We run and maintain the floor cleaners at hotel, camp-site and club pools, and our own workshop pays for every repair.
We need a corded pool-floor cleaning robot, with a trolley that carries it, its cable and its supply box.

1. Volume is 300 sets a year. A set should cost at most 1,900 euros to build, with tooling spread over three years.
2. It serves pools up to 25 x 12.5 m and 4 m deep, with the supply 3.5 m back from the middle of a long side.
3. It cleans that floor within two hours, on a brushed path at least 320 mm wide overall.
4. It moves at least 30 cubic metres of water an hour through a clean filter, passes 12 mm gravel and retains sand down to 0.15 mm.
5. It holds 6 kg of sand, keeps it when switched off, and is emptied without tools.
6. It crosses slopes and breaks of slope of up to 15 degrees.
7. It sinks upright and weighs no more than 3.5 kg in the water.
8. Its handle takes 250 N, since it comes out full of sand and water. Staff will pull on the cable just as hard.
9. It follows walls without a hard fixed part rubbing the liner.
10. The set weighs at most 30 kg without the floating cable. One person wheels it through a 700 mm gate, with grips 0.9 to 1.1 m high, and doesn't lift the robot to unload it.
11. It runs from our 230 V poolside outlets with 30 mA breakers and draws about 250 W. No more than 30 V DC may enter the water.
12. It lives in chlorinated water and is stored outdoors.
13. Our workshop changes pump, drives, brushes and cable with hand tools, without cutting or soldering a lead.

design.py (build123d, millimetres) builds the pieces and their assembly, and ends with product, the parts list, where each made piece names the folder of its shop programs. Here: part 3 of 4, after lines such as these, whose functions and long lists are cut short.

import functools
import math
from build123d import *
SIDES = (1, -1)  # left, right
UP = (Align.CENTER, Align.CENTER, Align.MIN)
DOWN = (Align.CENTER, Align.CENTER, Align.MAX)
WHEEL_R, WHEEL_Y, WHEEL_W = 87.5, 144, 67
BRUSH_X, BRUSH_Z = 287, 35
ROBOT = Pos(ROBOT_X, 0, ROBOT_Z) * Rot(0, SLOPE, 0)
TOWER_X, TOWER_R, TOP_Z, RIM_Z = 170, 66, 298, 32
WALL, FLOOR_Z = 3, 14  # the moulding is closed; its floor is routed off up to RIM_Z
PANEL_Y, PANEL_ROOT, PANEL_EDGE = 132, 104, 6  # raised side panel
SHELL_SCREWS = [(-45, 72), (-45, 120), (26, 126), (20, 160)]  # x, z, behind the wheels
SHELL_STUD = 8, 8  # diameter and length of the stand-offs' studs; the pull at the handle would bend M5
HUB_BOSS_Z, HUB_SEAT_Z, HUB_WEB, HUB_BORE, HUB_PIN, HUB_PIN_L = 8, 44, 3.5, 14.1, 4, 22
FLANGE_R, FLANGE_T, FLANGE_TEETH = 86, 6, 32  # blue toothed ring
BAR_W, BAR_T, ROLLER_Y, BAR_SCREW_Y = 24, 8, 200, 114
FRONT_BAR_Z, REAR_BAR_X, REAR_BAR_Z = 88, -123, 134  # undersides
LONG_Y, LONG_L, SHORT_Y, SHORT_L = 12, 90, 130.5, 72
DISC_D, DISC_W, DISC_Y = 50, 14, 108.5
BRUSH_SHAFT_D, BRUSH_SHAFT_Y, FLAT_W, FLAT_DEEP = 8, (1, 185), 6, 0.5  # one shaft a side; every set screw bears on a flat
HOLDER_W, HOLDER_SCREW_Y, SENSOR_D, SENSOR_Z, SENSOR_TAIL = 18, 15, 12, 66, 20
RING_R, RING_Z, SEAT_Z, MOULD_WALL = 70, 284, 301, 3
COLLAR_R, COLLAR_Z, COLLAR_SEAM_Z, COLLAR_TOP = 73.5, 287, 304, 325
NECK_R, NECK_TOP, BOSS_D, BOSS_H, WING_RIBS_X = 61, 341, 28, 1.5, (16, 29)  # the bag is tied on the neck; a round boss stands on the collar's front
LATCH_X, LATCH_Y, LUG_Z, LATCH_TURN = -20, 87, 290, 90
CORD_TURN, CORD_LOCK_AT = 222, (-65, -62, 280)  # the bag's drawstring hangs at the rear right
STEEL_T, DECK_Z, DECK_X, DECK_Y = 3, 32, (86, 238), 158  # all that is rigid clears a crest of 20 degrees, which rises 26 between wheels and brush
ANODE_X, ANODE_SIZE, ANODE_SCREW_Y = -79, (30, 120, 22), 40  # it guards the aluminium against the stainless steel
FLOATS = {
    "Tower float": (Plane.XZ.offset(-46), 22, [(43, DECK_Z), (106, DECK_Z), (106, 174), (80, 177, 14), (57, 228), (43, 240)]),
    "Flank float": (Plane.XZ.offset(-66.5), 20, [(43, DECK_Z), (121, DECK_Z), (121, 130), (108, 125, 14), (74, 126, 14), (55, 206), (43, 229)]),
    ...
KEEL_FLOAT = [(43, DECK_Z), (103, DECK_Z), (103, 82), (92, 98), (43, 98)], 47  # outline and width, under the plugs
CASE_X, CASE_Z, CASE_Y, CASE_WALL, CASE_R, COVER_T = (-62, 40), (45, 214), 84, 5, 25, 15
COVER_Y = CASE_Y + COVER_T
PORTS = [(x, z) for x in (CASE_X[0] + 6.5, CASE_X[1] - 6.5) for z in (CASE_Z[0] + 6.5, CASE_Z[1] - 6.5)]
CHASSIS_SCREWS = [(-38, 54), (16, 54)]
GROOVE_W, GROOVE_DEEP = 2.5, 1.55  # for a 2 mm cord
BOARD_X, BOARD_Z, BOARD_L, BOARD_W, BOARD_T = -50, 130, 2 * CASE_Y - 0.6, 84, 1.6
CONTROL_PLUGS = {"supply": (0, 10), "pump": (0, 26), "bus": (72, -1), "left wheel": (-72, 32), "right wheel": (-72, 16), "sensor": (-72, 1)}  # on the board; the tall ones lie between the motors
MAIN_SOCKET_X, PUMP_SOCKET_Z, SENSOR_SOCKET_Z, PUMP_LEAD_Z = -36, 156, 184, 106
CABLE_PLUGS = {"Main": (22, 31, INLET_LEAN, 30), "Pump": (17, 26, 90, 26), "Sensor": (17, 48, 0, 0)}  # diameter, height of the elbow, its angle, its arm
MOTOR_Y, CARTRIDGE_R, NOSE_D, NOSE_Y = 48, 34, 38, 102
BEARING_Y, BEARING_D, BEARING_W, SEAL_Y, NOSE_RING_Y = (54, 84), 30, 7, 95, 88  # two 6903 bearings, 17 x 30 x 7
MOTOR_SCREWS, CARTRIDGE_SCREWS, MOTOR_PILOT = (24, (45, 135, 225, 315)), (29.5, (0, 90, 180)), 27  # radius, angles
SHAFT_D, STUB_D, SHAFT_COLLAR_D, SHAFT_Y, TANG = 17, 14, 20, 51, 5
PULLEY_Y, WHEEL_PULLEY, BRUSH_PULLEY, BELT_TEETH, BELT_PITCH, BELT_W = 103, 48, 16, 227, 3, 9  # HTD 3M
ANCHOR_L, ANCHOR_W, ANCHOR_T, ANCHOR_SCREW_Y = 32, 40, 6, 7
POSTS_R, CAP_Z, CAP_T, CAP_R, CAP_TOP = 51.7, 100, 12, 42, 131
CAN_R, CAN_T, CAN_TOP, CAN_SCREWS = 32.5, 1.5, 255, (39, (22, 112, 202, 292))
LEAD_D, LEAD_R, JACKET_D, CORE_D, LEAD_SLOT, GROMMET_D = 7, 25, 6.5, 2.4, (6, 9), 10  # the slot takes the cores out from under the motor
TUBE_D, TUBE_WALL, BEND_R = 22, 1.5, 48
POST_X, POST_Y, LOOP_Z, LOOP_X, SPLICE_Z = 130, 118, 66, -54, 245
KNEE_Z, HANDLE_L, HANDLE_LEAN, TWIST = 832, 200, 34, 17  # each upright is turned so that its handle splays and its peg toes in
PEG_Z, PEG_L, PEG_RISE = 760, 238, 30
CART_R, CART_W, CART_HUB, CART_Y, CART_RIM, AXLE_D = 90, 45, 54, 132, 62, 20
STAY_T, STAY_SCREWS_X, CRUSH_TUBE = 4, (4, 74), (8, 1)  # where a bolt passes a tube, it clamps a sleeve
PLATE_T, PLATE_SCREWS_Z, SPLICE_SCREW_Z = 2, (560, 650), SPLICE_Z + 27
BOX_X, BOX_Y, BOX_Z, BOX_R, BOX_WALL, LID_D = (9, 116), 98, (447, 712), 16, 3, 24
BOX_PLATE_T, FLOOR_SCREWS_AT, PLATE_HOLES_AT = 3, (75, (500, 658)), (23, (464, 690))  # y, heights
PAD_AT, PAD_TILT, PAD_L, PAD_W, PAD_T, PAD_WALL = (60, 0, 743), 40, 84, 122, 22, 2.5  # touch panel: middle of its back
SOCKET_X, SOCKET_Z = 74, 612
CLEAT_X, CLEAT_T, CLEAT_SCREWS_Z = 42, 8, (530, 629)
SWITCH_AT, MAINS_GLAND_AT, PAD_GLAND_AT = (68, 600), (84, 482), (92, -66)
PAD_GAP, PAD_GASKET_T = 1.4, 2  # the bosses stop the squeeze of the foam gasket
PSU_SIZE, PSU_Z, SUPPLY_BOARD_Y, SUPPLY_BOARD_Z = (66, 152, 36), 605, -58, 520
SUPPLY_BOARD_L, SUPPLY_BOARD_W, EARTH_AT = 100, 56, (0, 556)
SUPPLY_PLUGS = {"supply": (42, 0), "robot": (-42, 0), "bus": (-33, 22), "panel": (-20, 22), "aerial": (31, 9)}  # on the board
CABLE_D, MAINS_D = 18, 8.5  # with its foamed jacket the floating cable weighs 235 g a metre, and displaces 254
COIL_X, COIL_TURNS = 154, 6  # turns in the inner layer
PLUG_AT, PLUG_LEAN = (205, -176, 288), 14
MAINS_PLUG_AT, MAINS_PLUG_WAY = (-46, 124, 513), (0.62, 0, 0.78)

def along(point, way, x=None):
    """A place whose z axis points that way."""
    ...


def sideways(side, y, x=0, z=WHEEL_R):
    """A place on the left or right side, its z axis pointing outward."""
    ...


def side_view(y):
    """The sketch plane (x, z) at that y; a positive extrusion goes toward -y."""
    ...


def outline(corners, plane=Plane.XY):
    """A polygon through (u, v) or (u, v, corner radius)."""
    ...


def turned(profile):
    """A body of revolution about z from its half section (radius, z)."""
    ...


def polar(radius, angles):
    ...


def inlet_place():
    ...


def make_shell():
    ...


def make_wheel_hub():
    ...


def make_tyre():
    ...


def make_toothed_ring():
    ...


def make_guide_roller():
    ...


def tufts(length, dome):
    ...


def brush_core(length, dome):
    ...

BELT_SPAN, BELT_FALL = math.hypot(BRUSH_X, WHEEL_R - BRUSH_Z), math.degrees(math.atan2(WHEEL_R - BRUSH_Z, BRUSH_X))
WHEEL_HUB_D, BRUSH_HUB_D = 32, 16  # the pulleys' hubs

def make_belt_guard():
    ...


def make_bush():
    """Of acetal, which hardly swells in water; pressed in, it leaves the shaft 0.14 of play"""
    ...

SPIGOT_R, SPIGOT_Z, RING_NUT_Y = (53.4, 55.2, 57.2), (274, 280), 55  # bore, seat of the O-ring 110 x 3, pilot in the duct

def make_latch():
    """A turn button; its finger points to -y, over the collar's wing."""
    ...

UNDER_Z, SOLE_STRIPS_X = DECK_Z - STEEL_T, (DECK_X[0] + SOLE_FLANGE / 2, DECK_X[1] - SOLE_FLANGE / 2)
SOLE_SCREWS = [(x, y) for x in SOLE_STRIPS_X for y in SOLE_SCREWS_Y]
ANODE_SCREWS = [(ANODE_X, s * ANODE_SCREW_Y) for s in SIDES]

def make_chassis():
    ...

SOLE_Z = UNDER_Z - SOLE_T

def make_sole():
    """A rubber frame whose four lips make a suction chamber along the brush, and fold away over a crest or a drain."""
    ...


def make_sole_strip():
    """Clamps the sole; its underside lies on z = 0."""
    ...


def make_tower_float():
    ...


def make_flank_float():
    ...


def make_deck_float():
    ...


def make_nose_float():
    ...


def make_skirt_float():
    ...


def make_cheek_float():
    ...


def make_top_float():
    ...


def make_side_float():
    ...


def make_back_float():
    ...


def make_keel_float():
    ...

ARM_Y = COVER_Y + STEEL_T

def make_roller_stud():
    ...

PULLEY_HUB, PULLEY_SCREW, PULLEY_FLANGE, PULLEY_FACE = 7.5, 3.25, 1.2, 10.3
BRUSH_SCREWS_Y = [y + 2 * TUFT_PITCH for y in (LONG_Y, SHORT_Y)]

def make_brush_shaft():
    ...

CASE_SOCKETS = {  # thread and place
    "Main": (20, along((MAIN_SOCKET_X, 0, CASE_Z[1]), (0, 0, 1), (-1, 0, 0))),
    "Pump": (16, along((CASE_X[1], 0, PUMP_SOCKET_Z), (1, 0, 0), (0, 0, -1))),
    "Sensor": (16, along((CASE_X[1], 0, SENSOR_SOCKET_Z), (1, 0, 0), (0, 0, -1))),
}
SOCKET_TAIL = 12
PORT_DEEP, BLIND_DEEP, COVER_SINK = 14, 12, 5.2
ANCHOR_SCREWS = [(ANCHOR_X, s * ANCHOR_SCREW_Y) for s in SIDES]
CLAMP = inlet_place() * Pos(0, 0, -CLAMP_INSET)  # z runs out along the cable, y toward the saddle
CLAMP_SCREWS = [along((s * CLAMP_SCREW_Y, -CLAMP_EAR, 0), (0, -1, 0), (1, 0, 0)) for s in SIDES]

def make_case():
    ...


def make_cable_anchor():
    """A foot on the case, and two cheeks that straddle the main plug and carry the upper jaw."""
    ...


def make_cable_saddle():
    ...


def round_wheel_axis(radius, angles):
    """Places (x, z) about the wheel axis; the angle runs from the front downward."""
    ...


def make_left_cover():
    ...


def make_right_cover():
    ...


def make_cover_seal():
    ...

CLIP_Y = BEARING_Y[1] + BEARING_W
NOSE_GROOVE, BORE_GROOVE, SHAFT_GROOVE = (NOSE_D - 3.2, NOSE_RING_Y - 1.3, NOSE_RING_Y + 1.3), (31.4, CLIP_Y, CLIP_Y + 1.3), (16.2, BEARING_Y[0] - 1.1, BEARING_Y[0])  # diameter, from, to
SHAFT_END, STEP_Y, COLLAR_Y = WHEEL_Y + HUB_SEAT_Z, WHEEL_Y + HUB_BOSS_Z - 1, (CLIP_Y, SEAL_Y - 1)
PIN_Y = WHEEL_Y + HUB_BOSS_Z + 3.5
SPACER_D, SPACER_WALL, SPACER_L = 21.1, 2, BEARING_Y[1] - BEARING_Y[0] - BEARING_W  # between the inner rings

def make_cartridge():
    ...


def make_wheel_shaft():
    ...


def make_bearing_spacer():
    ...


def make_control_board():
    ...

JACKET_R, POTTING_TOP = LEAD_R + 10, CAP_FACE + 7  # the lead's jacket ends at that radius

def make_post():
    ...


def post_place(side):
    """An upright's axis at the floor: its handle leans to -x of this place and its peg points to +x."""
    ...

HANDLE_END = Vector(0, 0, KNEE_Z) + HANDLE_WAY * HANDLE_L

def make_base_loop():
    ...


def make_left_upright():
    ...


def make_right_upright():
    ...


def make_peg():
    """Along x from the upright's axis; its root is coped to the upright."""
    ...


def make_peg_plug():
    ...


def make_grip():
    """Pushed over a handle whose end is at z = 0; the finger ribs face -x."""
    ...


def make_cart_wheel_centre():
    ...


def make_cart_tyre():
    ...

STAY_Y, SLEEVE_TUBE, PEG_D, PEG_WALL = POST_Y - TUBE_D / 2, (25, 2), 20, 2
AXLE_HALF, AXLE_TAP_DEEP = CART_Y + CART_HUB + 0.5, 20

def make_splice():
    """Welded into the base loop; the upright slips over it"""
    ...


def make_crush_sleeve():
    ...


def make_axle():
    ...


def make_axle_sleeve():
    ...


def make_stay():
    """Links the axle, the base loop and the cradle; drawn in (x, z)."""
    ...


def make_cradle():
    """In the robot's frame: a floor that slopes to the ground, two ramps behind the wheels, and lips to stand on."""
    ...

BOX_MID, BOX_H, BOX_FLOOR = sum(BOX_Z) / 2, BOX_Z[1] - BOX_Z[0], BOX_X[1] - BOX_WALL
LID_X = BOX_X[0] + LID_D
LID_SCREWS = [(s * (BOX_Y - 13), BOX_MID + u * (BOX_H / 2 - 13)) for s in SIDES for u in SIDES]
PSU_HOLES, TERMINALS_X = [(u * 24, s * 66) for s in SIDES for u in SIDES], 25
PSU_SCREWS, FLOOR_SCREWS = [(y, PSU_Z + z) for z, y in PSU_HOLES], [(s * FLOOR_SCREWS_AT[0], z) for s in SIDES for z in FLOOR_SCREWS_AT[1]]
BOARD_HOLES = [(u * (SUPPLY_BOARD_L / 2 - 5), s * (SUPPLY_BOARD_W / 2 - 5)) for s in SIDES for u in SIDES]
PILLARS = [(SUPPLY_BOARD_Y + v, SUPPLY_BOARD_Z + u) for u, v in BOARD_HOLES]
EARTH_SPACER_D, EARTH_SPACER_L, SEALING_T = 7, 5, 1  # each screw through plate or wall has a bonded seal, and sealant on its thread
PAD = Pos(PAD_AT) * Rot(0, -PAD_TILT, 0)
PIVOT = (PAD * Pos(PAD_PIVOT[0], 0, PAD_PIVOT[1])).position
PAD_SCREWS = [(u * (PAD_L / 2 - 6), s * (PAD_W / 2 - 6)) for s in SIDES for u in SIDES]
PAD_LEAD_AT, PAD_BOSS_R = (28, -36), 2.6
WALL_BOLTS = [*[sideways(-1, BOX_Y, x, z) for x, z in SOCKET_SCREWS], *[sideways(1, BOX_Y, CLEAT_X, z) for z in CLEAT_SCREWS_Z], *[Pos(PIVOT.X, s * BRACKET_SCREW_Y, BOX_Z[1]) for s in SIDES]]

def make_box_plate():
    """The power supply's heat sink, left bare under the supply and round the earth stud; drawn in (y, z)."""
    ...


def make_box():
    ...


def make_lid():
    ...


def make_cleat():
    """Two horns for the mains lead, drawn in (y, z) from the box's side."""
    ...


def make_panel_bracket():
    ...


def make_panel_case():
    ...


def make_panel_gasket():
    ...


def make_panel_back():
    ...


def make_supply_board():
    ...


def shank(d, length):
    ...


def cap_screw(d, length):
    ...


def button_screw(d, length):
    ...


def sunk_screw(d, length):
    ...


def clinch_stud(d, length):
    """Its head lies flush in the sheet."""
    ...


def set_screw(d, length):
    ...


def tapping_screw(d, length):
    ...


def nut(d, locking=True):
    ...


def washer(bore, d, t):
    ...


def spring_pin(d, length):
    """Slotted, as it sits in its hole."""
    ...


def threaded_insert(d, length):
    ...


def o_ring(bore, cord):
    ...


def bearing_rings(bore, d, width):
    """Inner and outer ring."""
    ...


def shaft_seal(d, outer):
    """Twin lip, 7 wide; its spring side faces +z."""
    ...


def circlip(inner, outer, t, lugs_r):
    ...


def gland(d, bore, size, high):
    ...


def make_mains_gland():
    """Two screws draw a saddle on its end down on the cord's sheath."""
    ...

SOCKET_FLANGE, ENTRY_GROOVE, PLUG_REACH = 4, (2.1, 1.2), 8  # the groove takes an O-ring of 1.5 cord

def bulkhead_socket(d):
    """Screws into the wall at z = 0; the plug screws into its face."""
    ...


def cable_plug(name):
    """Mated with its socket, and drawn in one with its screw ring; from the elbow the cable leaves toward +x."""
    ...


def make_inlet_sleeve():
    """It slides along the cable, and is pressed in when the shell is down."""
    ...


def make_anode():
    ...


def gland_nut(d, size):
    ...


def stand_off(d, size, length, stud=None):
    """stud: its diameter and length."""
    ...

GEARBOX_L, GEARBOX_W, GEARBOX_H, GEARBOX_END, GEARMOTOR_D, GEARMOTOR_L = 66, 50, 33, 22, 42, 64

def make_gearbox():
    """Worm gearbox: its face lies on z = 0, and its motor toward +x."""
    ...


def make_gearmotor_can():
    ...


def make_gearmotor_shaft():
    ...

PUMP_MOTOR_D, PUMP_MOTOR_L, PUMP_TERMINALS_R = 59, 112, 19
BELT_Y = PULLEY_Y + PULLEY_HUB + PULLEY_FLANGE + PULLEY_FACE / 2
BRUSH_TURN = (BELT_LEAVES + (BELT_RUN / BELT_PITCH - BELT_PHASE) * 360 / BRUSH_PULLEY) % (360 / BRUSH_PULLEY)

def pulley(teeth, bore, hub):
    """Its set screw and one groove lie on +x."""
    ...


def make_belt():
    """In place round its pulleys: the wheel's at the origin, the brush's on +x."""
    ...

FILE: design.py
def make_power_supply():
    """It is cooled through its base, on z = 0; the terminals lie at +x."""
    with BuildPart() as psu:
        Box(*PSU_SIZE, align=UP)
        with Locations((TERMINALS_X, 0, 10)):
            Box(17, 92, PSU_SIZE[2], align=UP, mode=Mode.SUBTRACT)
        with Locations(*[(TERMINALS_X, 9.5 * k, 10) for k in range(-4, 5)]):
            Box(12, 8, 6, align=UP)
        with Locations(*PSU_HOLES):
            Cylinder(2, 6, align=UP, mode=Mode.SUBTRACT)
    return psu.part


def make_switch():
    with BuildPart() as switch:
        Box(25, 31, 2.2, align=UP)
        Box(22, 28.5, 17, align=DOWN)
        extrude(outline([(-12, 2), (12, 2), (12, 7), (0, 4.5), (-12, 3.5)], Plane.YZ), 9, both=True)
        with Locations(*[(s * 5.5, y, -17) for s in SIDES for y in (0, 10)]):
            Box(0.8, 6.3, 9, align=DOWN)
    return switch.part


def make_socket():
    """Bulkhead housing, size 6B, with its cover shut."""
    with BuildPart() as housing:
        with BuildSketch():
            RectangleRounded(44, 80, 5)
            with GridLocations(32, 70, 2, 2):
                Circle(4.5 / 2, mode=Mode.SUBTRACT)
        extrude(amount=4)
        for w, h, z0, z1 in ((38, 56, 4, 26), (43, 60, 26, 38), (28, 46, -16, 0)):
            with BuildSketch(Plane.XY.offset(z0)):
                RectangleRounded(w, h, 4)
            extrude(amount=z1 - z0)
        fillet(housing.faces().sort_by(Axis.Z)[-1].edges(), 3)
        with Locations(along((23, 0, 27), (0, 1, 0))):  # the cover's hinge
            Cylinder(4, 44)
    return housing.part


def make_socket_lever():
    with BuildPart() as lever:
        with Locations((-12, 0, 18)):
            Box(36, 61, 11)
            with Locations((5, 0, 0)):
                Box(36, 56, 11, mode=Mode.SUBTRACT)
    return lever.part


def make_plug_hood():
    """Its contacts face -y, and the cable leaves upward."""
    with BuildPart() as hood:
        extrude(outline([(-28, -30), (28, -30, 8), (28, 20, 8), (8, 34, 6), (-28, 34)], Plane.YZ), 21.5, both=True)
        with Locations((0, -28, 2)):
            Box(35, 16, 54, mode=Mode.SUBTRACT)
        with Locations(*[along((0, -25, z), (0, 0, 1)) for z in (-32, 36)]):  # pegs for the socket's lever
            Cylinder(2.5, 6)
    return hood.part


def make_plug_insert():
    with BuildPart() as insert:
        with Locations((0, -23, 2)):
            Box(27, 6, 44)
        with Locations(*[along((x, -26, z), (0, -1, 0)) for x in (-6, 6) for z in (-10, 2, 14)]):
            Cylinder(1.5, 7, align=UP)
    return insert.part


def make_plug_sleeve():
    return turned([(CABLE_D / 2, 0), (15, 0), (15, 22, 2), (13.5, 25), (12, 128, 2), (CABLE_D / 2, 128)])


def make_mains_plug():
    with BuildPart() as plug:
        add(turned([(0, 0), (18.4, 0), (18.4, 17.5), (19.7, 17.5), (19.7, 22), (12, 34, 10), (10, 48), (6, 50), (5, 70), (0, 70)]))
        with Locations((9.5, 0), (-9.5, 0)):
            Cylinder(2.4, 19, align=DOWN)
    return plug.part


def make_display():
    with BuildPart() as display:
        Box(66, 103, 4, align=DOWN)
        with Locations((0, 0, -4)):
            Box(56, 80, 7, align=DOWN)
    return display.part


def grommet(hole, bore, t):
    r, rim = hole / 2, hole / 2 + 1.5
    return turned([(bore / 2, 1.5), (rim, 1.5, 1), (rim, 0), (r, 0), (r, -t), (rim, -t), (rim, -t - 1.5, 1), (bore / 2, -t - 1.5)])


def make_knob():
    with BuildPart() as knob:
        add(turned([*shank(4, 8), (5, 0), (5, 6), (11, 8), (11, 15, 2), (0, 15)]))
        with PolarLocations(13, 5):
            Cylinder(4.5, 40, mode=Mode.SUBTRACT)
    return knob.part


def make_ring_terminal():
    with BuildPart() as tag:
        add(washer(4.3, 8, 0.8))
        with Locations((0, -9, 0)):
            Box(4, 12, 0.8, align=UP)
        with Locations(along((0, -13, 2), (0, 1, 0))):
            Cylinder(2, 8)
    return tag.part


# ---- Places

FLIP = Rot(180, 0, 0)
TOWER = ROBOT * Pos(TOWER_X, 0, 0)
PLUG = Pos(PLUG_AT) * Rot(PLUG_LEAN, 0, 0)
PLUG_SLEEVE = PLUG * Pos(0, -7, 34)
MAINS_PLUG = along(MAINS_PLUG_AT, MAINS_PLUG_WAY, (0, 1, 0))
PSU = along((BOX_X[1], 0, PSU_Z), (-1, 0, 0), (0, 0, -1))
PILLAR_L, STAND_OFF_L, PLATE_X = 10, PANEL_Y - WALL - COVER_Y, BOX_X[1] + BOX_PLATE_T
SUPPLY_BOARD = along((BOX_FLOOR - PILLAR_L, SUPPLY_BOARD_Y, SUPPLY_BOARD_Z), (-1, 0, 0), (0, 0, -1))
CONTROL_BOARD = ROBOT * along((BOARD_X, 0, BOARD_Z), (1, 0, 0), (0, 1, 0))
ROLLERS = [(x, s * ROLLER_Y, z) for x, z in ((BRUSH_X, FRONT_BAR_Z), (REAR_BAR_X, REAR_BAR_Z)) for s in SIDES]
BAR_SCREWS = [(x, math.copysign(BAR_SCREW_Y, y), z) for x, y, z in ROLLERS]
LATCHES = [TOWER * Pos(LATCH_X, s * LATCH_Y, 0) * Rot(0, 0, 90 - 90 * s) for s in SIDES]
PEGS = [post_place(s) * Pos(0, 0, PEG_Z) * Rot(0, -PEG_RISE, 0) for s in SIDES]
POST_BOLTS = [(s * POST_Y, z, grip) for z, grip in ((SPLICE_SCREW_Z, 0), *[(z, BOX_PLATE_T) for z in PLATE_SCREWS_Z]) for s in SIDES]
EARTH_X, RING_SLEEVE_Y = BOX_X[1] - EARTH_SPACER_L - 1, SPIGOT_R[2] - 0.13
CORD_LOCK = TOWER * Pos(CORD_LOCK_AT) * Rot(0, 0, 40) * Rot(0, 70, 0)


def on_wheel_axis(side, y):
    return ROBOT * sideways(side, y)


def on_brush_axis(side, y):
    return ROBOT * sideways(side, y, BRUSH_X, BRUSH_Z)


def brush_half(side, y):
    return on_brush_axis(side, y) * Rot(0, 0, side * BRUSH_TURN)


def wheel_pulley_place(side):
    """Its set screw points up."""
    return on_wheel_axis(side, PULLEY_Y) * Rot(0, 0, -90 * side)


def float_places(name):
    plane, thickness, _ = FLOATS[name]
    across = lambda v: Vector(v.X, -v.Y, v.Z)
    twin = Plane(across(plane.origin + plane.z_dir * thickness), x_dir=across(plane.x_dir), z_dir=-across(plane.z_dir))
    return [ROBOT * Location(plane), ROBOT * Location(twin)]


def socket_place(name):
    return ROBOT * CASE_SOCKETS[name][1]


def plug_end(name):
    """Where the cable leaves that plug, in the robot's frame."""
    _, elbow, lean, arm = CABLE_PLUGS[name]
    return (CASE_SOCKETS[name][1] * Pos(0, 0, elbow) * Rot(0, lean, 0) * Pos(0, 0, arm)).position


def radial(z, radius):
    return along((radius, 0, z), (1, 0, 0))


def facing_x(x, y, z, way=1):
    return along((x, y, z), (way, 0, 0), (0, 1, 0))


# ---- Words for the product


def made(name, material, finish, **more):
    return {name: {"folder": name.lower().replace(" ", "_"), "material": material, "finish": finish, **more}}


def bought(name, sold_as, material=None, finish=None, grams=None, **more):
    entry = {"bought": sold_as, "material": material, "finish": finish, "grams": grams, **more}
    return {name: {key: value for key, value in entry.items() if value is not None}}


def threads(d, places, z0, z1, male=False, pitch=None):
    pitch = pitch or {3: 0.5, 4: 0.7, 5: 0.8, 6: 1, 8: 1.25}.get(d, 1.5)
    return [{"male": male, "d": d, "pitch": pitch, "from": [x, y, z0], "to": [x, y, z1]} for x, y in places]


def thread_at(d, place, deep):
    return {**threads(d, [(0, 0)], 0, 0)[0], "from": [*place.position], "to": [*(place * Pos(0, 0, -deep)).position]}


def connector(name, sold_as, socket_grams, plug_grams):
    """A bulkhead socket of the dry housing, and its plug."""
    d = CASE_SOCKETS[name][0]
    ring = lambda male: threads(d - 4, [(0, 0)], SOCKET_FLANGE, SOCKET_FLANGE - PLUG_REACH - (0 if male else 0.5), male, 1)
    return {
        **bought(f"{name} socket", f"bulkhead socket {sold_as}, IP68, rear thread M{d}", "PA6-GF30", "black plastic", socket_grams, threads=threads(d, [(0, 0)], 0, 1 - SOCKET_TAIL, True) + ring(False)),
        **bought(f"{name} plug", f"cable plug {sold_as}, IP68, with screw ring", "PA6-GF30", "black plastic", plug_grams, threads=ring(True)),
    }


def copies(name, count, batch=0):
    """The names of that many copies; batch 1 is the next lot, as for the right side."""
    return [f"{name}-{batch * count + k + 1}" for k in range(count)]


def put(names, way=None, travel=60, **more):
    step = {"put": [names] if isinstance(names, str) else names, **more}
    return {**step, "from": [*way], "travel": travel} if way else step

def group(name, steps, way=None, travel=60):
    return [{"group": name, "steps": steps}, put(f"@{name}", way, travel)]


def members(steps):
    return [name for step in steps for name in (members(step["steps"]) if "group" in step else step["put"]) if name[0] != "@"]


def z_way(place):
    return (place * Pos(0, 0, 1)).position - place.position


AHEAD, ABOVE, LEFT = z_way(ROBOT * Rot(0, 90, 0)), z_way(ROBOT), Vector(0, 1, 0)
X, Z = Vector(1, 0, 0), Vector(0, 0, 1)
BOTH = list(enumerate(SIDES))  # (0, 1) is the left side, (1, -1) the right


def drive_steps(k, side):
    n, out = k + 1, LEFT * side
    return [
        put(f"Cartridge-{n}"),
        put([f"Wheel bearing inner-{2 * k + 1}", f"Wheel bearing outer-{2 * k + 1}"], out),
        put(f"Bearing spacer-{n}", out),
        put([f"Wheel bearing inner-{2 * k + 2}", f"Wheel bearing outer-{2 * k + 2}"], out),
        put(f"Bore circlip-{n}", out),
        put(f"Wheel shaft-{n}", out),
        put(f"Shaft circlip-{n}", -out),
        put(f"Wheel seal-{n}", out, 110),
        put(f"Cartridge O-ring-{n}", out, 110),
        put([f"Gearbox-{n}", f"Gearmotor-{n}", f"Gearmotor shaft-{n}"], -out),
        put(copies("Gearmotor screw", 4, k), out),
        put(("Left cover-1", "Right cover-1")[k], out, 120),
        put(copies("Cartridge screw", 3, k), -out),
        put(f"Cover seal-{n}", -out, 90),
    ]


def wheel_steps(k, side):
    n, out = k + 1, LEFT * side
    return [put(f"Wheel hub-{n}"), put(f"Tyre-{n}", out, 80), put(f"Toothed ring-{n}", -out)]


def pump_steps():
    """It is tested as a unit, and comes out with four screws and a plug."""
    # The bearing is pressed on by its inner ring, with the shaft's tail on an anvil; its outer ring then slides into the cap
    shaft = [put(["Pump motor-1", "Pump rotor-1"]), put(["Pump bearing inner-1", "Pump bearing outer-1"], -ABOVE, 80)]
    motor = [
        put("Pump cap-1"), put("Pump seal-1", -ABOVE), put("Pump seal-2", ABOVE), put("Potting-1", in_place="poured"), put("Can O-ring-1", ABOVE),
        *group("motor with bearing", shaft, ABOVE, 90), put(copies("Sealing washer", 4), -ABOVE), put(copies("Pump motor screw", 4), -ABOVE),
        put("Pump can-1", ABOVE, 150), put(copies("Can screw", 4), ABOVE, 20), put("Impeller-1", -ABOVE), put("Impeller screw-1", -ABOVE),
    ]
    return [
        put("Throat-1"), put(copies("Throat insert", 4), -ABOVE), put(copies("Post insert", 4), ABOVE), put(copies("Post", 4), ABOVE),
        *group("motor", motor, ABOVE, 70), put(copies("Post screw", 4), ABOVE), put("Duct-1", ABOVE, 220), put("Duct grommet-1", -AHEAD),
    ]


BRUSH_SCREW_WAY = z_way(brush_half(1, 0) * radial(0, 0))


def brush_steps():
    half = lambda k, out: [
        put(f"Bush-{k + 3}", out), put(f"Brush shaft-{k + 1}", out), put([f"Long brush core-{k + 1}", f"Long brush tufts-{k + 1}"], out, 210), put(f"Brush screw-{2 * k + 1}", BRUSH_SCREW_WAY, 40),
        put(("Belt guard-1", "Brush disc-1")[k], out, 100), put(f"Brush pulley-{k + 1}", out, 100), put(f"Brush pulley screw-{k + 1}", BRUSH_SCREW_WAY, 30),
    ]
    return [put("Sensor holder-1"), put("Wall sensor-1", AHEAD), put("Front bar-1", ABOVE), put(copies("Holder screw", 2), -ABOVE), *[step for k, s in BOTH for step in half(k, LEFT * s)]]


def cheek_steps(k, side):
    n, out = k + 1, LEFT * side
    return [
        put(f"Belt-{n}", in_place="wound"),  # endless: it goes into the guard with the brush's pulley, and then over the wheel's
        put(("Left cheek-1", "Right cheek-1")[k], out, 80), put(f"Bush-{n}", out, 80), put(copies("Guard screw", 2, k), out), put(copies("Foot screw", 2, k), -ABOVE),
        put(f"Bar screw-{n}", ABOVE), put(f"Bar nut-{n}", -ABOVE, 10), put([f"Short brush core-{n}", f"Short brush tufts-{n}"], out, 80), put(f"Brush screw-{2 * n}", BRUSH_SCREW_WAY, 40),
    ]


def robot_steps():
    housing = [
        put("Case-1"), *[put(f"{name} {part}-1", z_way(socket_place(name))) for name in CASE_SOCKETS for part in ("O-ring", "socket")], put("Control board-1", LEFT, 180),
        *[step for k, s in BOTH for step in (*group(f"drive {k + 1}", drive_steps(k, s), LEFT * s, 90), put(copies("Cover screw", 4, k), LEFT * s))],
    ]
    bag = [
        put("Collar-1"), put("Flap seat-1", ABOVE), put("Flap-1", ABOVE), put("Flap strip-1", ABOVE), put(copies("Flap screw", 2), ABOVE), put(copies("Flap nut", 2), -ABOVE),
        put(["Filter bag-1", "Bag hem-1"], in_place="tied"),
    ]
    saddle_up = z_way(ROBOT * CLAMP * CLAMP_SCREWS[0])
    return [
        put("Chassis-1"), put("Sole-1", -ABOVE), put(copies("Sole strip", 2), -ABOVE), put(copies("Sole screw", 8), -ABOVE),
        put("Anode-1", ABOVE), put(copies("Anode screw", 2), -ABOVE), put(copies("Anode nut", 2), ABOVE),
        *group("pump", pump_steps(), ABOVE), put(copies("Throat screw", 4), -ABOVE),
        put("Keel float-1", ABOVE), *group("housing", housing, ABOVE), *[step for k, s in BOTH for step in (put(("Left arm-1", "Right arm-1")[k], LEFT * s), put(copies("Chassis screw", 2, k), LEFT * s))],
        *[put(f"Wheel pulley-{k + 1}", LEFT * s, 100) for k, s in BOTH], put(copies("Wheel pulley screw", 2), ABOVE, 20),
        *group("brush", brush_steps(), AHEAD), *[step for k, s in BOTH for step in cheek_steps(k, s)],
        *[put(f"{name} plug-1", z_way(socket_place(name)), 15) for name in CASE_SOCKETS],  # the floating cable is led through the shell first
        put("Cable anchor-1", ABOVE), put(copies("Anchor washer", 2), ABOVE), put(copies("Anchor screw", 2), ABOVE),
        put("Cable saddle-1", -saddle_up, 20), put(copies("Saddle screw", 2), saddle_up, 30),
        *[put(copies(name, 2), ABOVE) for name in FLOATS],
        *[put(copies("Stand-off", 4, k), LEFT * s) for k, s in BOTH],
        put("Shell-1", ABOVE, 290), put("Inlet sleeve-1", z_way(ROBOT * inlet_place())),
        *[put(copies(name, 4, k), LEFT * s) for k, s in BOTH for name in ("Shell washer", "Shell screw")],
        put("Rear bar-1", ABOVE), put(copies("Bar screw", 2, 1), ABOVE), put(copies("Bar nut", 2, 1), -ABOVE, 15),
        *[step for n, (_, y, _) in enumerate(ROLLERS, 1) for step in group(f"roller {n}", [put(f"Roller stud-{n}"), put(f"Guide roller-{n}", ABOVE)], LEFT * (y / ROLLER_Y))],
        put(copies("Roller screw", 4), ABOVE),
        put(copies("Drive pin", 2), AHEAD, 25),
        *[step for k, s in BOTH for step in (*group(f"wheel {k + 1}", wheel_steps(k, s), LEFT * s), put(f"Wheel washer-{k + 1}", LEFT * s), put(f"Wheel screw-{k + 1}", LEFT * s))],
        *group("mouth", [put("Mouth ring-1"), put("Duct O-ring-1", -ABOVE)], ABOVE),
        put(copies("Mouth nut", 2), ABOVE, 25), *[put(f"{name}-{k + 1}", LEFT * s) for k, s in BOTH for name in ("Mouth sleeve", "Mouth screw")], put("Collar gasket-1", ABOVE),
        *group("bag", bag, ABOVE, 160), put("Cord lock-1", -LEFT),
        put(copies("Latch", 2), ABOVE), put(copies("Latch screw", 2), ABOVE), put(copies("Wave washer", 2), -ABOVE, 15), put(copies("Latch nut", 2), -ABOVE, 15),
    ]


def supply_steps():
    pad = [
        put("Panel case-1"), put("Touch screen-1", -z_way(PAD)), *[put(f"Insert-{k + 1}", LEFT * s) for k, s in BOTH],
        put("Panel gasket-1", -z_way(PAD)), put("Panel back-1", -z_way(PAD)), put(copies("Panel screw", 4), -z_way(PAD)), put("Grommet-1", -z_way(PAD)),
    ]
    return [
        put("Box plate-1"), put("Earth stud-1", X), put("Box-1", -X), put(copies("Plate washer", 8) + copies("Pillar washer", 4), X), put(copies("Floor screw", 4), X), put(copies("Floor nut", 4), -X, 110),
        put("Power supply-1", -X, 110), put(copies("Supply screw", 4), X), put(copies("Pillar", 4), -X, 110), put(copies("Pillar screw", 4), X),
        put("Supply board-1", -X, 110), put(copies("Board screw", 4), -X, 110), *[put(f"Earth {name}-1", -X, 110) for name in ("spacer", "washer", "terminal", "nut")],
        put("Mains switch-1", LEFT), put("Mains gland-1", LEFT), put("Mains nut-1", -LEFT, 10), put("Box gland-1", Z), put("Gland nut-1", -Z, 10),
        put(["Socket-1", "Socket lever-1"], -LEFT), put(copies("Socket screw", 4), -LEFT), put("Cleat-1", LEFT), put(copies("Cleat screw", 2), LEFT, 20),
        put("Panel bracket-1", Z), put(copies("Bracket screw", 2), Z),
        *[put(f"Box {name}-{n}", -z_way(place), 12) for n, place in enumerate(WALL_BOLTS, 1) for name in ("washer", "nut")],
        *group("panel", pad, Z), *[put(f"Knob-{k + 1}", LEFT * s) for k, s in BOTH],
        put("Lid-1", -X), put(copies("Lid screw", 4), -X),
    ]


def trolley_steps():
    cradle = [put("Cradle-1"), put(copies("Stay", 2), -Z), put("Axle-1", LEFT, 320)]
    upright = lambda k, s: [
        put(("Left upright-1", "Right upright-1")[k]), put(f"Peg-{k + 1}", z_way(PEGS[k] * Rot(0, 90, 0))), put(f"Peg plug-{k + 1}", z_way(PEGS[k] * Rot(0, 90, 0))),
        put(copies("Crush sleeve", 4)[k::2], X), put(f"Grip-{k + 1}", z_way(post_place(s) * Rot(0, -HANDLE_LEAN, 0)), 100),
    ]
    return [
        *group("cradle", cradle), *group("loop", [put("Base loop-1"), put(copies("Splice", 2), Z), *[put(copies("Crush sleeve", 2, 2 + k), LEFT * s) for k, s in BOTH]], -Z, 260),
        *[step for k, s in BOTH for step in (
            put(copies("Frame bolt", 2, 3 + k), LEFT * s), put(copies("Frame nut", 2, 3 + k), -LEFT * s, 20), put(f"Axle sleeve-{k + 1}", LEFT * s, 90),
            put([f"Trolley wheel-{k + 1}", f"Trolley tyre-{k + 1}"], LEFT * s), put(f"Axle washer-{k + 1}", LEFT * s), put(f"Axle screw-{k + 1}", LEFT * s),
            *group(f"upright {k + 1}", upright(k, s), Z))],
        *group("supply", supply_steps(), -X), put(copies("Frame bolt", 6), X), *[put(copies("Frame nut", 6)[k::2], path=[[-14, 0, 0], [0, 60 * s, 0]]) for k, s in BOTH],
    ]


def cable(d, finish, through):
    return {"d": d, "finish": finish, "through": [[body, [round(v, 2) for v in point], [round(v, 3) for v in way]] for body, point, way in through]}


def lead(d, finish, *runs):
    """A cable that hangs through runs of (body, place, points); the points are given in that place."""
    path = [(body, (place * Pos(point)).position) for body, place, points in runs for point in points]
    way = lambda k: sum(((b[1] - a[1]) / (b[1] - a[1]).length ** 2 for a, b in zip(path[max(k - 1, 0):k + 1], path[max(k, 1):k + 2])), Vector()).normalized()
    return cable(d, finish, [(body, point, way(k)) for k, (body, point) in enumerate(path)])


def laid(d, colour, body, *corners):
    """A cable laid straight from corner to corner, with bends of a little over three diameters' radius."""
    points = [((ROBOT if body == "robot" else Location()) * Pos(corner)).position for corner in corners]
    ways = [(b - a).normalized() for a, b in zip(points, points[1:])]
    path, radius = [(points[0], ways[0])], 3.1 * d
    for corner, a, b in zip(points[1:], ways, ways[1:]):
        half = math.radians(a.get_angle(b) / 2)
        crown = corner + (b - a).normalized() * radius * (1 / math.cos(half) - 1)
        path += [(corner - a * radius * math.tan(half), a), (crown, (a + b).normalized()), (corner + b * radius * math.tan(half), b)]
    return cable(d, f"{colour} rubber", [(body, point, way) for point, way in (*path, (points[-1], ways[-1]))])


XT60, MICRO_FIT, XH, POLES = 15, 10, 7, (("red", 3.6), ("black", -3.6))  # heights of the boards' sockets; the XT60's pins


def robot_wiring():
    """From the main socket through the dry housing to every motor and sensor"""

    def plug(name, high, x, aside=0):
        """The last two corners: over a socket of the control board at that x, and in it."""
        y, z = CONTROL_PLUGS[name][0] + aside, BOARD_Z + CONTROL_PLUGS[name][1]
        return (x, y, z), (BOARD_X + BOARD_T + high, y, z)

    poles = [(colour, -pin) for colour, pin in POLES]
    main_z, front_x, under = CASE_Z[1] - SOCKET_TAIL, CASE_X[1] - SOCKET_TAIL, MAIN_SOCKET_X + 1
    cap_z, motor_y = WHEEL_R + GEARBOX_L - GEARBOX_END + GEARMOTOR_L - 4, MOTOR_Y - GEARBOX_H / 2
    beside, terminal_z = (PUMP_MOTOR_D / 2 + CAN_R) / 2, CAP_TOP + PUMP_MOTOR_L + 4
    core = [(JACKET_R, PUMP_LEAD_Z), (LEAD_R, PUMP_LEAD_Z), (LEAD_R, CAP_TOP - 8.5), (beside, CAP_TOP - 3), (beside, terminal_z), (PUMP_TERMINALS_R, terminal_z)]  # radius, z
    return [
        *[laid(4, colour, "robot", (under, pin / 1.8, main_z), (under, pin / 1.8, main_z - 6), (-9, 2.2 * pin, 172), plug("supply", XT60, -9, 2.2 * pin)[0], plug("supply", XT60, -9, pin)[1]) for colour, pin in poles],
        laid(3, "grey", "robot", (under - 6, 0, main_z), (under - 6, 0, 189), (under - 6, 50, 189), (-30, CONTROL_PLUGS["bus"][0], 170), *plug("bus", XH, -30)),
        *[laid(CORE_D, colour, "robot", *plug("pump", XT60, front_x, pin)[::-1]) for colour, pin in poles],
        laid(JACKET_D, "black", "robot", plug_end("Pump"), (plug_end("Pump").X, 0, PUMP_LEAD_Z), (TOWER_X - JACKET_R, 0, PUMP_LEAD_Z)),
        *[laid(CORE_D, colour, "robot", *[(TOWER_X - r, pin / 3, z) for r, z in core]) for colour, pin in POLES],
        laid(4, "grey", "robot", (-14, motor_y, cap_z), (-34, motor_y, cap_z), (-34, -4, 177), (-26, -40, 162), *plug("left wheel", MICRO_FIT, -26)),
        laid(4, "grey", "robot", (0, -motor_y - 14, cap_z), (0, CONTROL_PLUGS["right wheel"][0], cap_z), *plug("right wheel", MICRO_FIT, 0)),
        laid(3.5, "black", "robot", *plug("sensor", XH, -28)[::-1], (-28, -10, 129), (-14, 0, 128), (10, 0, 128), (10, 0, SENSOR_SOCKET_Z), (front_x, 0, SENSOR_SOCKET_Z)),
        laid(3.5, "black", "robot", plug_end("Sensor"), (102, 0, SENSOR_SOCKET_Z), (104, -12, 88), *[(TOWER_X + x, y, 88) for x, y in polar(65, (225, 255, 285))],
             (229, -58, 83), (229, -94, 82), (255, -94, 70), (255, 0, SENSOR_Z), (BRUSH_X - SENSOR_TAIL, 0, SENSOR_Z)),  # through the open notch, so that the shell lifts off
    ]


def box_wiring():
    """From the mains gland through switch, supply and board to the socket and the panel"""

    def plug(name, high, x, aside=0):
        """The first two corners: in a socket of the supply board, and over it at that x."""
        point = (SUPPLY_BOARD * Pos(SUPPLY_PLUGS[name][0], SUPPLY_PLUGS[name][1] - aside, BOARD_T + high)).position
        return point, (x, point.Y, point.Z)

    def terminal(number, x):
        """The last two corners: over a terminal of the power supply at that x, and on it."""
        point = (PSU * Pos(TERMINALS_X, 9.5 * (number - 5), 16)).position
        return (x, point.Y, point.Z), point

    (x, z), tab_y, (earth_y, earth_z) = MAINS_GLAND_AT, BOX_Y - 26, EARTH_AT
    entry, stud = (x, BOX_Y - 8, z), (EARTH_X - 2, earth_y, earth_z - 17)
    poles = [(colour, SWITCH_AT[0] + s * 5.5) for colour, s in (("brown", -1), ("blue", 1))]
    return [
        *[laid(2.6, colour, "trolley", entry, (u, 60, z), (u, 60, SWITCH_AT[1] - 10), (u, tab_y, SWITCH_AT[1] - 10)) for colour, u in poles],
        *[laid(2.6, colour, "trolley", (u, tab_y, SWITCH_AT[1]), (u, end[0][1], SWITCH_AT[1]), *end) for k, (colour, u) in enumerate(poles) for end in [terminal(k + 1, u)]],
        laid(2.6, "green", "trolley", entry, (x, -10, z), (*stud[:2], z + 18), stud),  # the longest core
        laid(2.6, "green", "trolley", stud, (*stud[:2], 516), (*terminal(3, 88)[0][:2], 516), *terminal(3, 88)),
        *[laid(4, colour, "trolley", *plug("supply", XT60, 66 + pin, pin), *terminal(number, 66 + pin)) for (colour, pin), number in zip(POLES, (8, 6))],
        *[laid(4, colour, "trolley", *start, (*start[1][:2], high), (start[1][0], 16 - BOX_Y, high)) for (colour, pin), high in zip(POLES, (SOCKET_Z + 12, SOCKET_Z)) for start in [plug("robot", XT60, SOCKET_X - 6, pin)]],
        laid(3, "grey", "trolley", *plug("bus", XH, SOCKET_X + 2), (SOCKET_X + 2, -69, SOCKET_Z - 12), (SOCKET_X + 2, 16 - BOX_Y, SOCKET_Z - 12)),
        laid(4, "black", "trolley", *plug("panel", XH, 50), (50, PAD_GLAND_AT[1], 645), (*PAD_GLAND_AT, 680), (*PAD_GLAND_AT, 746), *[(PAD * Pos(*PAD_LEAD_AT, w)).position for w in (-18, PAD_T - PAD_WALL - 11)]),
    ]


def coil_turn(x, layer, wide, low, spread=0):
    """One turn of the cable over both pegs, from the left peg round to the left side; below them it hangs that much further forward."""
    reach = (x - POST_X) / math.cos(math.radians(TWIST))
    y, z, lift = POST_Y - reach * math.sin(math.radians(TWIST)), PEG_Z + reach * math.tan(math.radians(PEG_RISE)), 25 + layer * (CABLE_D + 1)
    side = [(x, y + 0.5 * lift, z + 0.9 * lift), (x + spread / 3, (y + 3 * wide) / 4 + 8, z - 70), (x + spread, wide, 600), (x + spread, 0.72 * wide, low + 62)]
    return [side[0], (x, 0, z + lift + 16), *[(u, -v, w) for u, v, w in side], (x + spread, 0, low), *side[:0:-1]]


def hung_cable():
    """The floating cable as it hangs on the pegs, from the robot's side to its plug; the turns hold 21 of its 30 m"""
    step = CABLE_D + 0.5
    inner = [coil_turn(COIL_X + k * step, 0, 166 + k % 3 * 3, 394 - k % 2 * 5, 4 * k) for k in range(COIL_TURNS)]
    outer = [coil_turn(COIL_X + k * step, 1, 186 + k % 3 * 4, 372 - k % 2 * 4, 4 * k) for k in range(COIL_TURNS - 2, -1, -1)]
    rise = [(198, 7, 350), (180, 36, 355), (165, 98, 332), (126, 156, 306), (72, 168, 290), (35, 160, 393), (29, 152, 639), (56, 150, 725), (120, 152, 786)]
    slack = [*coil_turn(COIL_X + COIL_TURNS * step, 0, 170, 400)[:3], (290, -204, 756), (310, -304, 645), (310, -283, 564), (308, -165, 516), (300, 114, 520), (290, 196, 660), (256, 184, 770)]
    wide = [*coil_turn(COIL_X + (COIL_TURNS - 1) * step, 1, 190, 380)[:3], (250, -192, 735), (256, -240, 628), (256, -229, 482), (262, -150, 380), (266, 0, 368), (266, 150, 430), (258, 200, 600), (234, 184, 750)]
    last = coil_turn(COIL_X, 2, 208, 354)
    drop = [*coil_turn(COIL_X + step, 2, 200, 370)[:3], (176, -200, 730), (198, -238, 590)]
    return [point for part in (rise, *inner, slack, wide, *outer, last, drop) for point in part]


def drawstring(aside):
    """One end of it, from the hem through the cord lock."""
    hem = [(x, y, z) for r, z in ((RING_R, NECK_TOP - 6), (RING_R + 4, NECK_TOP - 7), (COLLAR_R + 8, COLLAR_TOP - 3)) for x, y in polar(r, [CORD_TURN + 1.2 * aside])]
    return [("bag", TOWER, hem), ("bag", CORD_LOCK, [(-8, 1.5 * aside, 0), (8, 1.5 * aside, 0)]), ("bag", TOWER, [(-66 + 2 * aside, -70, 220), (-66 + 5 * aside, -80, 160), (-66 + 4 * aside, -88, 122 + 6 * aside)])]


def hung_mains_lead():
    top, low = BOX_MID + BOX_H / 2 - 45, BOX_MID - BOX_H / 2 + 45
    over = lambda y, r, way, end: [(CLEAT_X + way * u, y, end + way * (v - r)) for u, v in polar(r, (15, 90, 165))]
    turn = lambda y, w: [(CLEAT_X + w, y, BOX_MID), *over(y, 27, 1, top), (CLEAT_X - w - 8, y, BOX_MID), *over(y, 27, -1, low)]
    x, z = MAINS_GLAND_AT
    start = [(x, BOX_Y - 8, z), (x, BOX_Y + 27, z), (x, BOX_Y + 31, z), (x, BOX_Y + 58, z + 29)]
    return [*start, *turn(BOX_Y + 13, 28), *turn(BOX_Y + 22, 30), (CLEAT_X + 42, BOX_Y + 22, BOX_MID), *over(BOX_Y + 22, 36, 1, top + 9), (5, 124, 600)]


if __name__ == "__main__":
    hub, tyre, toothed_ring, shaft, cartridge = make_wheel_hub(), make_tyre(), make_toothed_ring(), make_wheel_shaft(), make_cartridge()
    spacer, crush_sleeve, roller, stud, latch = make_bearing_spacer(), make_crush_sleeve(), make_guide_roller(), make_roller_stud(), make_latch()
    post, peg, splice, stay, sleeve = make_post(), make_peg(), make_splice(), make_stay(), make_axle_sleeve()
    gearbox, gearmotor, gearmotor_shaft, cover_seal, bush = make_gearbox(), make_gearmotor_can(), make_gearmotor_shaft(), make_cover_seal(), make_bush()
    cart_wheel, cart_tyre, grip, peg_plug, knob = make_cart_wheel_centre(), make_cart_tyre(), make_grip(), make_peg_plug(), make_knob()
    long_core, long_tufts, short_core, short_tufts = brush_core(LONG_L, False), tufts(LONG_L, False), brush_core(SHORT_L, True), tufts(SHORT_L, True)
    deck_float, tower_float, top_float, skirt_float = make_deck_float(), make_tower_float(), make_top_float(), make_skirt_float()
    flank_float, nose_float, cheek_float, side_float, back_float = make_flank_float(), make_nose_float(), make_cheek_float(), make_side_float(), make_back_float()
    brush_shaft, belt, sole_strip = make_brush_shaft(), make_belt(), make_sole_strip()
    wheel_pulley, brush_pulley = pulley(WHEEL_PULLEY, SHAFT_D, WHEEL_HUB_D), pulley(BRUSH_PULLEY, BRUSH_SHAFT_D, BRUSH_HUB_D)
    wheel_rings, pump_rings, bonded_seal = bearing_rings(SHAFT_D, BEARING_D, BEARING_W), bearing_rings(8, 22, 7), washer(4.5, 7, SEALING_T)

    assembly = Compound(children=[
        make_base_loop(),  # Base loop-1
        *[Pos(POST_X, s * POST_Y, SPLICE_Z) * splice for s in SIDES],  # Splice
        post_place(1) * make_left_upright(),  # Left upright-1
        post_place(-1) * make_right_upright(),  # Right upright-1
        *[place * peg for place in PEGS],  # Peg
        *[place * along((PEG_L, 0, 0), (1, 0, 0)) * peg_plug for place in PEGS],  # Peg plug
        *[post_place(s) * Pos(HANDLE_END) * Rot(0, -HANDLE_LEAN, 0) * grip for s in SIDES],  # Grip
        ROBOT * make_cradle(),  # Cradle-1
        *[Location(side_view(y)) * stay for y in (STAY_Y, STAY_T - STAY_Y)],  # Stay
        sideways(1, 0, 0, CART_R) * make_axle(),  # Axle-1
        *[sideways(s, STAY_Y, 0, CART_R) * sleeve for s in SIDES],  # Axle sleeve
        *[sideways(s, CART_Y, 0, CART_R) * cart_wheel for s in SIDES],  # Trolley wheel
        *[sideways(s, CART_Y, 0, CART_R) * cart_tyre for s in SIDES],  # Trolley tyre
        *[sideways(s, AXLE_HALF, 0, CART_R) * washer(8.4, 24, 2) for s in SIDES],  # Axle washer
        *[sideways(s, AXLE_HALF + 2, 0, CART_R) * button_screw(8, 16) for s in SIDES],  # Axle screw
        *[place * crush_sleeve for place in [facing_x(POST_X - TUBE_D / 2, y, z) for y, z, plate in POST_BOLTS if plate] + [sideways(s, STAY_Y, x, LOOP_Z) for s in SIDES for x in STAY_SCREWS_X]],  # Crush sleeve
        *[place * button_screw(5, 35) for place in [facing_x(POST_X + TUBE_D / 2, y, z) for y, z, _ in POST_BOLTS] + [sideways(s, POST_Y + TUBE_D / 2, x, LOOP_Z) for s in SIDES for x in STAY_SCREWS_X]],  # Frame bolt
        *[place * nut(5) for place in [facing_x(POST_X - TUBE_D / 2 - t, y, z, -1) for y, z, t in POST_BOLTS] + [sideways(s, STAY_Y - STAY_T, x, LOOP_Z) * FLIP for s in SIDES for x in STAY_SCREWS_X]],  # Frame nut

        facing_x(BOX_X[1], 0, 0) * make_box_plate(),  # Box plate-1
        make_box(),  # Box-1
        make_lid(),  # Lid-1
        *[facing_x(LID_X - 10, y, z, -1) * cap_screw(4, 20) for y, z in LID_SCREWS],  # Lid screw
        PSU * make_power_supply(),  # Power supply-1
        *[facing_x(PLATE_X, y, z) * bonded_seal for y, z in (*PSU_SCREWS, *FLOOR_SCREWS)],  # Plate washer
        *[facing_x(PLATE_X + SEALING_T, y, z) * button_screw(4, 8) for y, z in PSU_SCREWS],  # Supply screw
        *[facing_x(PLATE_X + SEALING_T, y, z) * button_screw(4, 14) for y, z in FLOOR_SCREWS],  # Floor screw
        *[facing_x(BOX_FLOOR, y, z, -1) * nut(4) for y, z in FLOOR_SCREWS],  # Floor nut
        *[place * Pos(0, 0, -BOX_WALL) * FLIP * bonded_seal for place in WALL_BOLTS],  # Box washer
        *[place * Pos(0, 0, -BOX_WALL - SEALING_T) * FLIP * nut(4) for place in WALL_BOLTS],  # Box nut
        SUPPLY_BOARD * make_supply_board(),  # Supply board-1
        *[facing_x(PLATE_X, y, z) * washer(3.2, 5.7, SEALING_T) for y, z in PILLARS],  # Pillar washer
        *[facing_x(BOX_FLOOR, y, z, -1) * stand_off(3, 5.5, PILLAR_L) for y, z in PILLARS],  # Pillar
        *[facing_x(PLATE_X + SEALING_T, y, z) * button_screw(3, 12) for y, z in PILLARS],  # Pillar screw
        *[SUPPLY_BOARD * Pos(u, v, BOARD_T) * button_screw(3, 6) for u, v in BOARD_HOLES],  # Board screw
        facing_x(PLATE_X, *EARTH_AT, -1) * clinch_stud(4, 16),  # Earth stud-1
        facing_x(BOX_X[1], *EARTH_AT, -1) * washer(4.2, EARTH_SPACER_D, EARTH_SPACER_L),  # Earth spacer-1
        facing_x(EARTH_X, *EARTH_AT) * washer(4.3, 12, 1),  # Earth washer-1
        facing_x(EARTH_X, *EARTH_AT, -1) * Rot(0, 0, 180) * make_ring_terminal(),  # Earth terminal-1
        facing_x(EARTH_X - 0.8, *EARTH_AT, -1) * nut(4),  # Earth nut-1
        sideways(1, BOX_Y, *SWITCH_AT) * make_switch(),  # Mains switch-1
        sideways(1, BOX_Y, *MAINS_GLAND_AT) * make_mains_gland(),  # Mains gland-1
        sideways(1, BOX_Y - BOX_WALL, *MAINS_GLAND_AT) * gland_nut(16, 22),  # Mains nut-1
        Pos(*PAD_GLAND_AT, BOX_Z[1]) * gland(12, 7, 15, 22),  # Box gland-1
        Pos(*PAD_GLAND_AT, BOX_Z[1] - BOX_WALL) * gland_nut(12, 17),  # Gland nut-1
        sideways(-1, BOX_Y, SOCKET_X, SOCKET_Z) * make_socket(),  # Socket-1
        sideways(-1, BOX_Y, SOCKET_X, SOCKET_Z) * make_socket_lever(),  # Socket lever-1
        *[place * Pos(0, 0, 4) * button_screw(4, 14) for place in WALL_BOLTS[:4]],  # Socket screw
        facing_x(CLEAT_X, BOX_Y, BOX_MID) * make_cleat(),  # Cleat-1
        *[place * Pos(0, 0, 8) * button_screw(4, 20) for place in WALL_BOLTS[4:6]],  # Cleat screw
        Pos(PIVOT.X, 0, BOX_Z[1]) * make_panel_bracket(),  # Panel bracket-1
        *[place * Pos(0, 0, PLATE_T) * button_screw(4, 12) for place in WALL_BOLTS[6:]],  # Bracket screw
        PAD * make_panel_case(),  # Panel case-1
        PAD * Pos(0, 0, PAD_T - PAD_WALL) * make_display(),  # Touch screen-1
        PAD * Pos(0, 0, -(PAD_GAP + PAD_GASKET_T) / 2) * make_panel_gasket(),  # Panel gasket-1
        PAD * Pos(0, 0, -PAD_GAP - PLATE_T) * make_panel_back(),  # Panel back-1
        PAD * Pos(*PAD_LEAD_AT, -PAD_GAP) * grommet(8, 4, PLATE_T),  # Grommet-1
        *[PAD * Pos(u, v, -PAD_GAP - PLATE_T) * FLIP * tapping_screw(2.9, 9.5) for u, v in PAD_SCREWS],  # Panel screw
        *[sideways(s, PAD_W / 2, PIVOT.X, PIVOT.Z) * threaded_insert(4, 8) for s in SIDES],  # Insert
        *[sideways(s, PAD_W / 2 + PLATE_T, PIVOT.X, PIVOT.Z) * knob for s in SIDES],  # Knob
        PLUG * make_plug_hood(),  # Plug hood-1
        PLUG * make_plug_insert(),  # Plug insert-1
        PLUG_SLEEVE * make_plug_sleeve(),  # Plug sleeve-1
        MAINS_PLUG * make_mains_plug(),  # Mains plug-1

        ROBOT * make_chassis(),  # Chassis-1
        ROBOT * make_sole(),  # Sole-1
        *[ROBOT * Pos(x, 0, SOLE_Z - STEEL_T) * sole_strip for x in SOLE_STRIPS_X],  # Sole strip
        *[ROBOT * Pos(x, y, SOLE_Z - STEEL_T) * FLIP * sunk_screw(4, 8) for x, y in SOLE_SCREWS],  # Sole screw
        ROBOT * Pos(ANODE_X, 0, DECK_Z) * make_anode(),  # Anode-1
        *[ROBOT * Pos(x, y, UNDER_Z) * FLIP * button_screw(5, 35) for x, y in ANODE_SCREWS],  # Anode screw
        *[ROBOT * Pos(x, y, DECK_Z + ANODE_SIZE[2]) * nut(5) for x, y in ANODE_SCREWS],  # Anode nut
        *[place * deck_float for place in float_places("Deck float")],  # Deck float
        *[place * tower_float for place in float_places("Tower float")],  # Tower float
        *[place * top_float for place in float_places("Top float")],  # Top float
        *[place * skirt_float for place in float_places("Skirt float")],  # Skirt float
        *[place * flank_float for place in float_places("Flank float")],  # Flank float
        *[place * nose_float for place in float_places("Nose float")],  # Nose float
        *[place * cheek_float for place in float_places("Cheek float")],  # Cheek float
        *[place * side_float for place in float_places("Side float")],  # Side float
        *[place * back_float for place in float_places("Back float")],  # Back float

        ROBOT * Location(side_view(KEEL_FLOAT[1] / 2)) * make_keel_float(),  # Keel float-1
        ROBOT * make_shell(),  # Shell-1
        *[ROBOT * sideways(s, COVER_Y, x, z) * stand_off(5, 11, STAND_OFF_L, SHELL_STUD) for s in SIDES for x, z in SHELL_SCREWS],  # Stand-off
        *[ROBOT * sideways(s, PANEL_Y, x, z) * washer(5.3, 15, 1) for s in SIDES for x, z in SHELL_SCREWS],  # Shell washer
        *[ROBOT * sideways(s, PANEL_Y + 1, x, z) * button_screw(5, 12) for s in SIDES for x, z in SHELL_SCREWS],  # Shell screw
        ROBOT * inlet_place() * make_inlet_sleeve(),  # Inlet sleeve-1

        ROBOT * make_case(),  # Case-1
        ROBOT * make_left_cover(),  # Left cover-1
        ROBOT * make_right_cover(),  # Right cover-1
        *[ROBOT * Location(side_view(s * (CASE_Y + GROOVE_DEEP - 1))) * cover_seal for s in SIDES],  # Cover seal
        *[ROBOT * sideways(s, COVER_Y - COVER_SINK, x, z) * cap_screw(5, 20) for s in SIDES for x, z in PORTS],  # Cover screw
        *[ROBOT * sideways(s, ARM_Y + STEEL_T, x, z) * cap_screw(5, 14) for s in SIDES for x, z in CHASSIS_SCREWS],  # Chassis screw
        socket_place("Main") * Pos(0, 0, ENTRY_GROOVE[1] / 2) * o_ring(20, 1.5),  # Main O-ring-1
        socket_place("Main") * bulkhead_socket(20),  # Main socket-1
        socket_place("Main") * cable_plug("Main"),  # Main plug-1
        ROBOT * make_cable_anchor(),  # Cable anchor-1
        *[ROBOT * Pos(x, y, CASE_Z[1] + ANCHOR_T) * washer(5.3, 10, 1) for x, y in ANCHOR_SCREWS],  # Anchor washer
        *[ROBOT * Pos(x, y, CASE_Z[1] + ANCHOR_T + 1) * cap_screw(5, 16) for x, y in ANCHOR_SCREWS],  # Anchor screw
        ROBOT * CLAMP * make_cable_saddle(),  # Cable saddle-1
        *[ROBOT * CLAMP * place * tapping_screw(4.2, 22) for place in CLAMP_SCREWS],  # Saddle screw
        socket_place("Pump") * Pos(0, 0, ENTRY_GROOVE[1] / 2) * o_ring(16, 1.5),  # Pump O-ring-1
        socket_place("Pump") * bulkhead_socket(16),  # Pump socket-1
        socket_place("Pump") * cable_plug("Pump"),  # Pump plug-1
        socket_place("Sensor") * Pos(0, 0, ENTRY_GROOVE[1] / 2) * o_ring(16, 1.5),  # Sensor O-ring-1
        socket_place("Sensor") * bulkhead_socket(16),  # Sensor socket-1
        socket_place("Sensor") * cable_plug("Sensor"),  # Sensor plug-1
        CONTROL_BOARD * make_control_board(),  # Control board-1

        *[on_wheel_axis(s, 0) * cartridge for s in SIDES],  # Cartridge
        *[ROBOT * sideways(s, MOTOR_Y, x, z) * FLIP * cap_screw(4, 45) for s in SIDES for x, z in round_wheel_axis(*CARTRIDGE_SCREWS)],  # Cartridge screw
        *[on_wheel_axis(s, NOSE_RING_Y) * o_ring(35, 2) for s in SIDES],  # Cartridge O-ring
        *[on_wheel_axis(s, MOTOR_Y) * Rot(0, 0, -90 * s) * gearbox for s in SIDES],  # Gearbox
        *[on_wheel_axis(s, MOTOR_Y) * Rot(0, 0, -90 * s) * gearmotor for s in SIDES],  # Gearmotor
        *[on_wheel_axis(s, MOTOR_Y) * gearmotor_shaft for s in SIDES],  # Gearmotor shaft
        *[on_wheel_axis(s, CASE_Y - 4.5) * Pos(x, y) * cap_screw(4, 40) for s in SIDES for x, y in polar(*MOTOR_SCREWS)],  # Gearmotor screw
        *[on_wheel_axis(s, y) * wheel_rings[0] for s in SIDES for y in BEARING_Y],  # Wheel bearing inner
        *[on_wheel_axis(s, y) * wheel_rings[1] for s in SIDES for y in BEARING_Y],  # Wheel bearing outer
        *[on_wheel_axis(s, BEARING_Y[1] - SPACER_L) * spacer for s in SIDES],  # Bearing spacer
        *[on_wheel_axis(s, CLIP_Y) * circlip(25.4, BORE_GROOVE[0], 1.2, 12.4) for s in SIDES],  # Bore circlip
        *[on_wheel_axis(s, BEARING_Y[0] - 1) * circlip(SHAFT_GROOVE[0], 20.6, 1, 10.3) for s in SIDES],  # Shaft circlip
        *[on_wheel_axis(s, SEAL_Y) * shaft_seal(SHAFT_D, BEARING_D) for s in SIDES],  # Wheel seal
        *[on_wheel_axis(s, 0) * Rot(0, 0, 90 - 90 * s) * shaft for s in SIDES],  # Wheel shaft
        *[on_wheel_axis(s, 0) * radial(PIN_Y, -HUB_PIN_L / 2) * spring_pin(HUB_PIN, HUB_PIN_L) for s in SIDES],  # Drive pin
        *[on_wheel_axis(s, WHEEL_Y) * hub for s in SIDES],  # Wheel hub
        *[on_wheel_axis(s, WHEEL_Y) * tyre for s in SIDES],  # Tyre
        *[on_wheel_axis(s, WHEEL_Y - FLANGE_T) * toothed_ring for s in SIDES],  # Toothed ring
        *[on_wheel_axis(s, SHAFT_END + HUB_WEB) * washer(6.4, 12, 1.6) for s in SIDES],  # Wheel washer
        *[on_wheel_axis(s, SHAFT_END + HUB_WEB + 1.6) * cap_screw(6, 16) for s in SIDES],  # Wheel screw

        *[wheel_pulley_place(s) * wheel_pulley for s in SIDES],  # Wheel pulley
        *[wheel_pulley_place(s) * radial(PULLEY_SCREW, SHAFT_D / 2 - FLAT_DEEP + 8) * set_screw(4, 8) for s in SIDES],  # Wheel pulley screw
        *[brush_half(s, PULLEY_Y) * brush_pulley for s in SIDES],  # Brush pulley
        *[brush_half(s, PULLEY_Y) * radial(PULLEY_SCREW, BRUSH_SHAFT_D / 2 - FLAT_DEEP + 5) * set_screw(4, 5) for s in SIDES],  # Brush pulley screw
        *[on_wheel_axis(1, s * BELT_Y - BELT_W / 2) * Rot(0, 0, BELT_FALL) * belt for s in SIDES],  # Belt
        *[brush_half(s, 0) * brush_shaft for s in SIDES],  # Brush shaft
        *[brush_half(s, LONG_Y) * long_core for s in SIDES],  # Long brush core
        *[brush_half(s, LONG_Y) * long_tufts for s in SIDES],  # Long brush tufts
        *[brush_half(s, SHORT_Y) * short_core for s in SIDES],  # Short brush core
        *[brush_half(s, SHORT_Y) * short_tufts for s in SIDES],  # Short brush tufts
        *[brush_half(s, y) * radial(0, BRUSH_SHAFT_D / 2 - FLAT_DEEP + 12) * set_screw(4, 12) for s in SIDES for y in BRUSH_SCREWS_Y],  # Brush screw
        on_brush_axis(1, DISC_Y) * Rot(0, 0, BELT_FALL) * make_belt_guard(),  # Belt guard-1
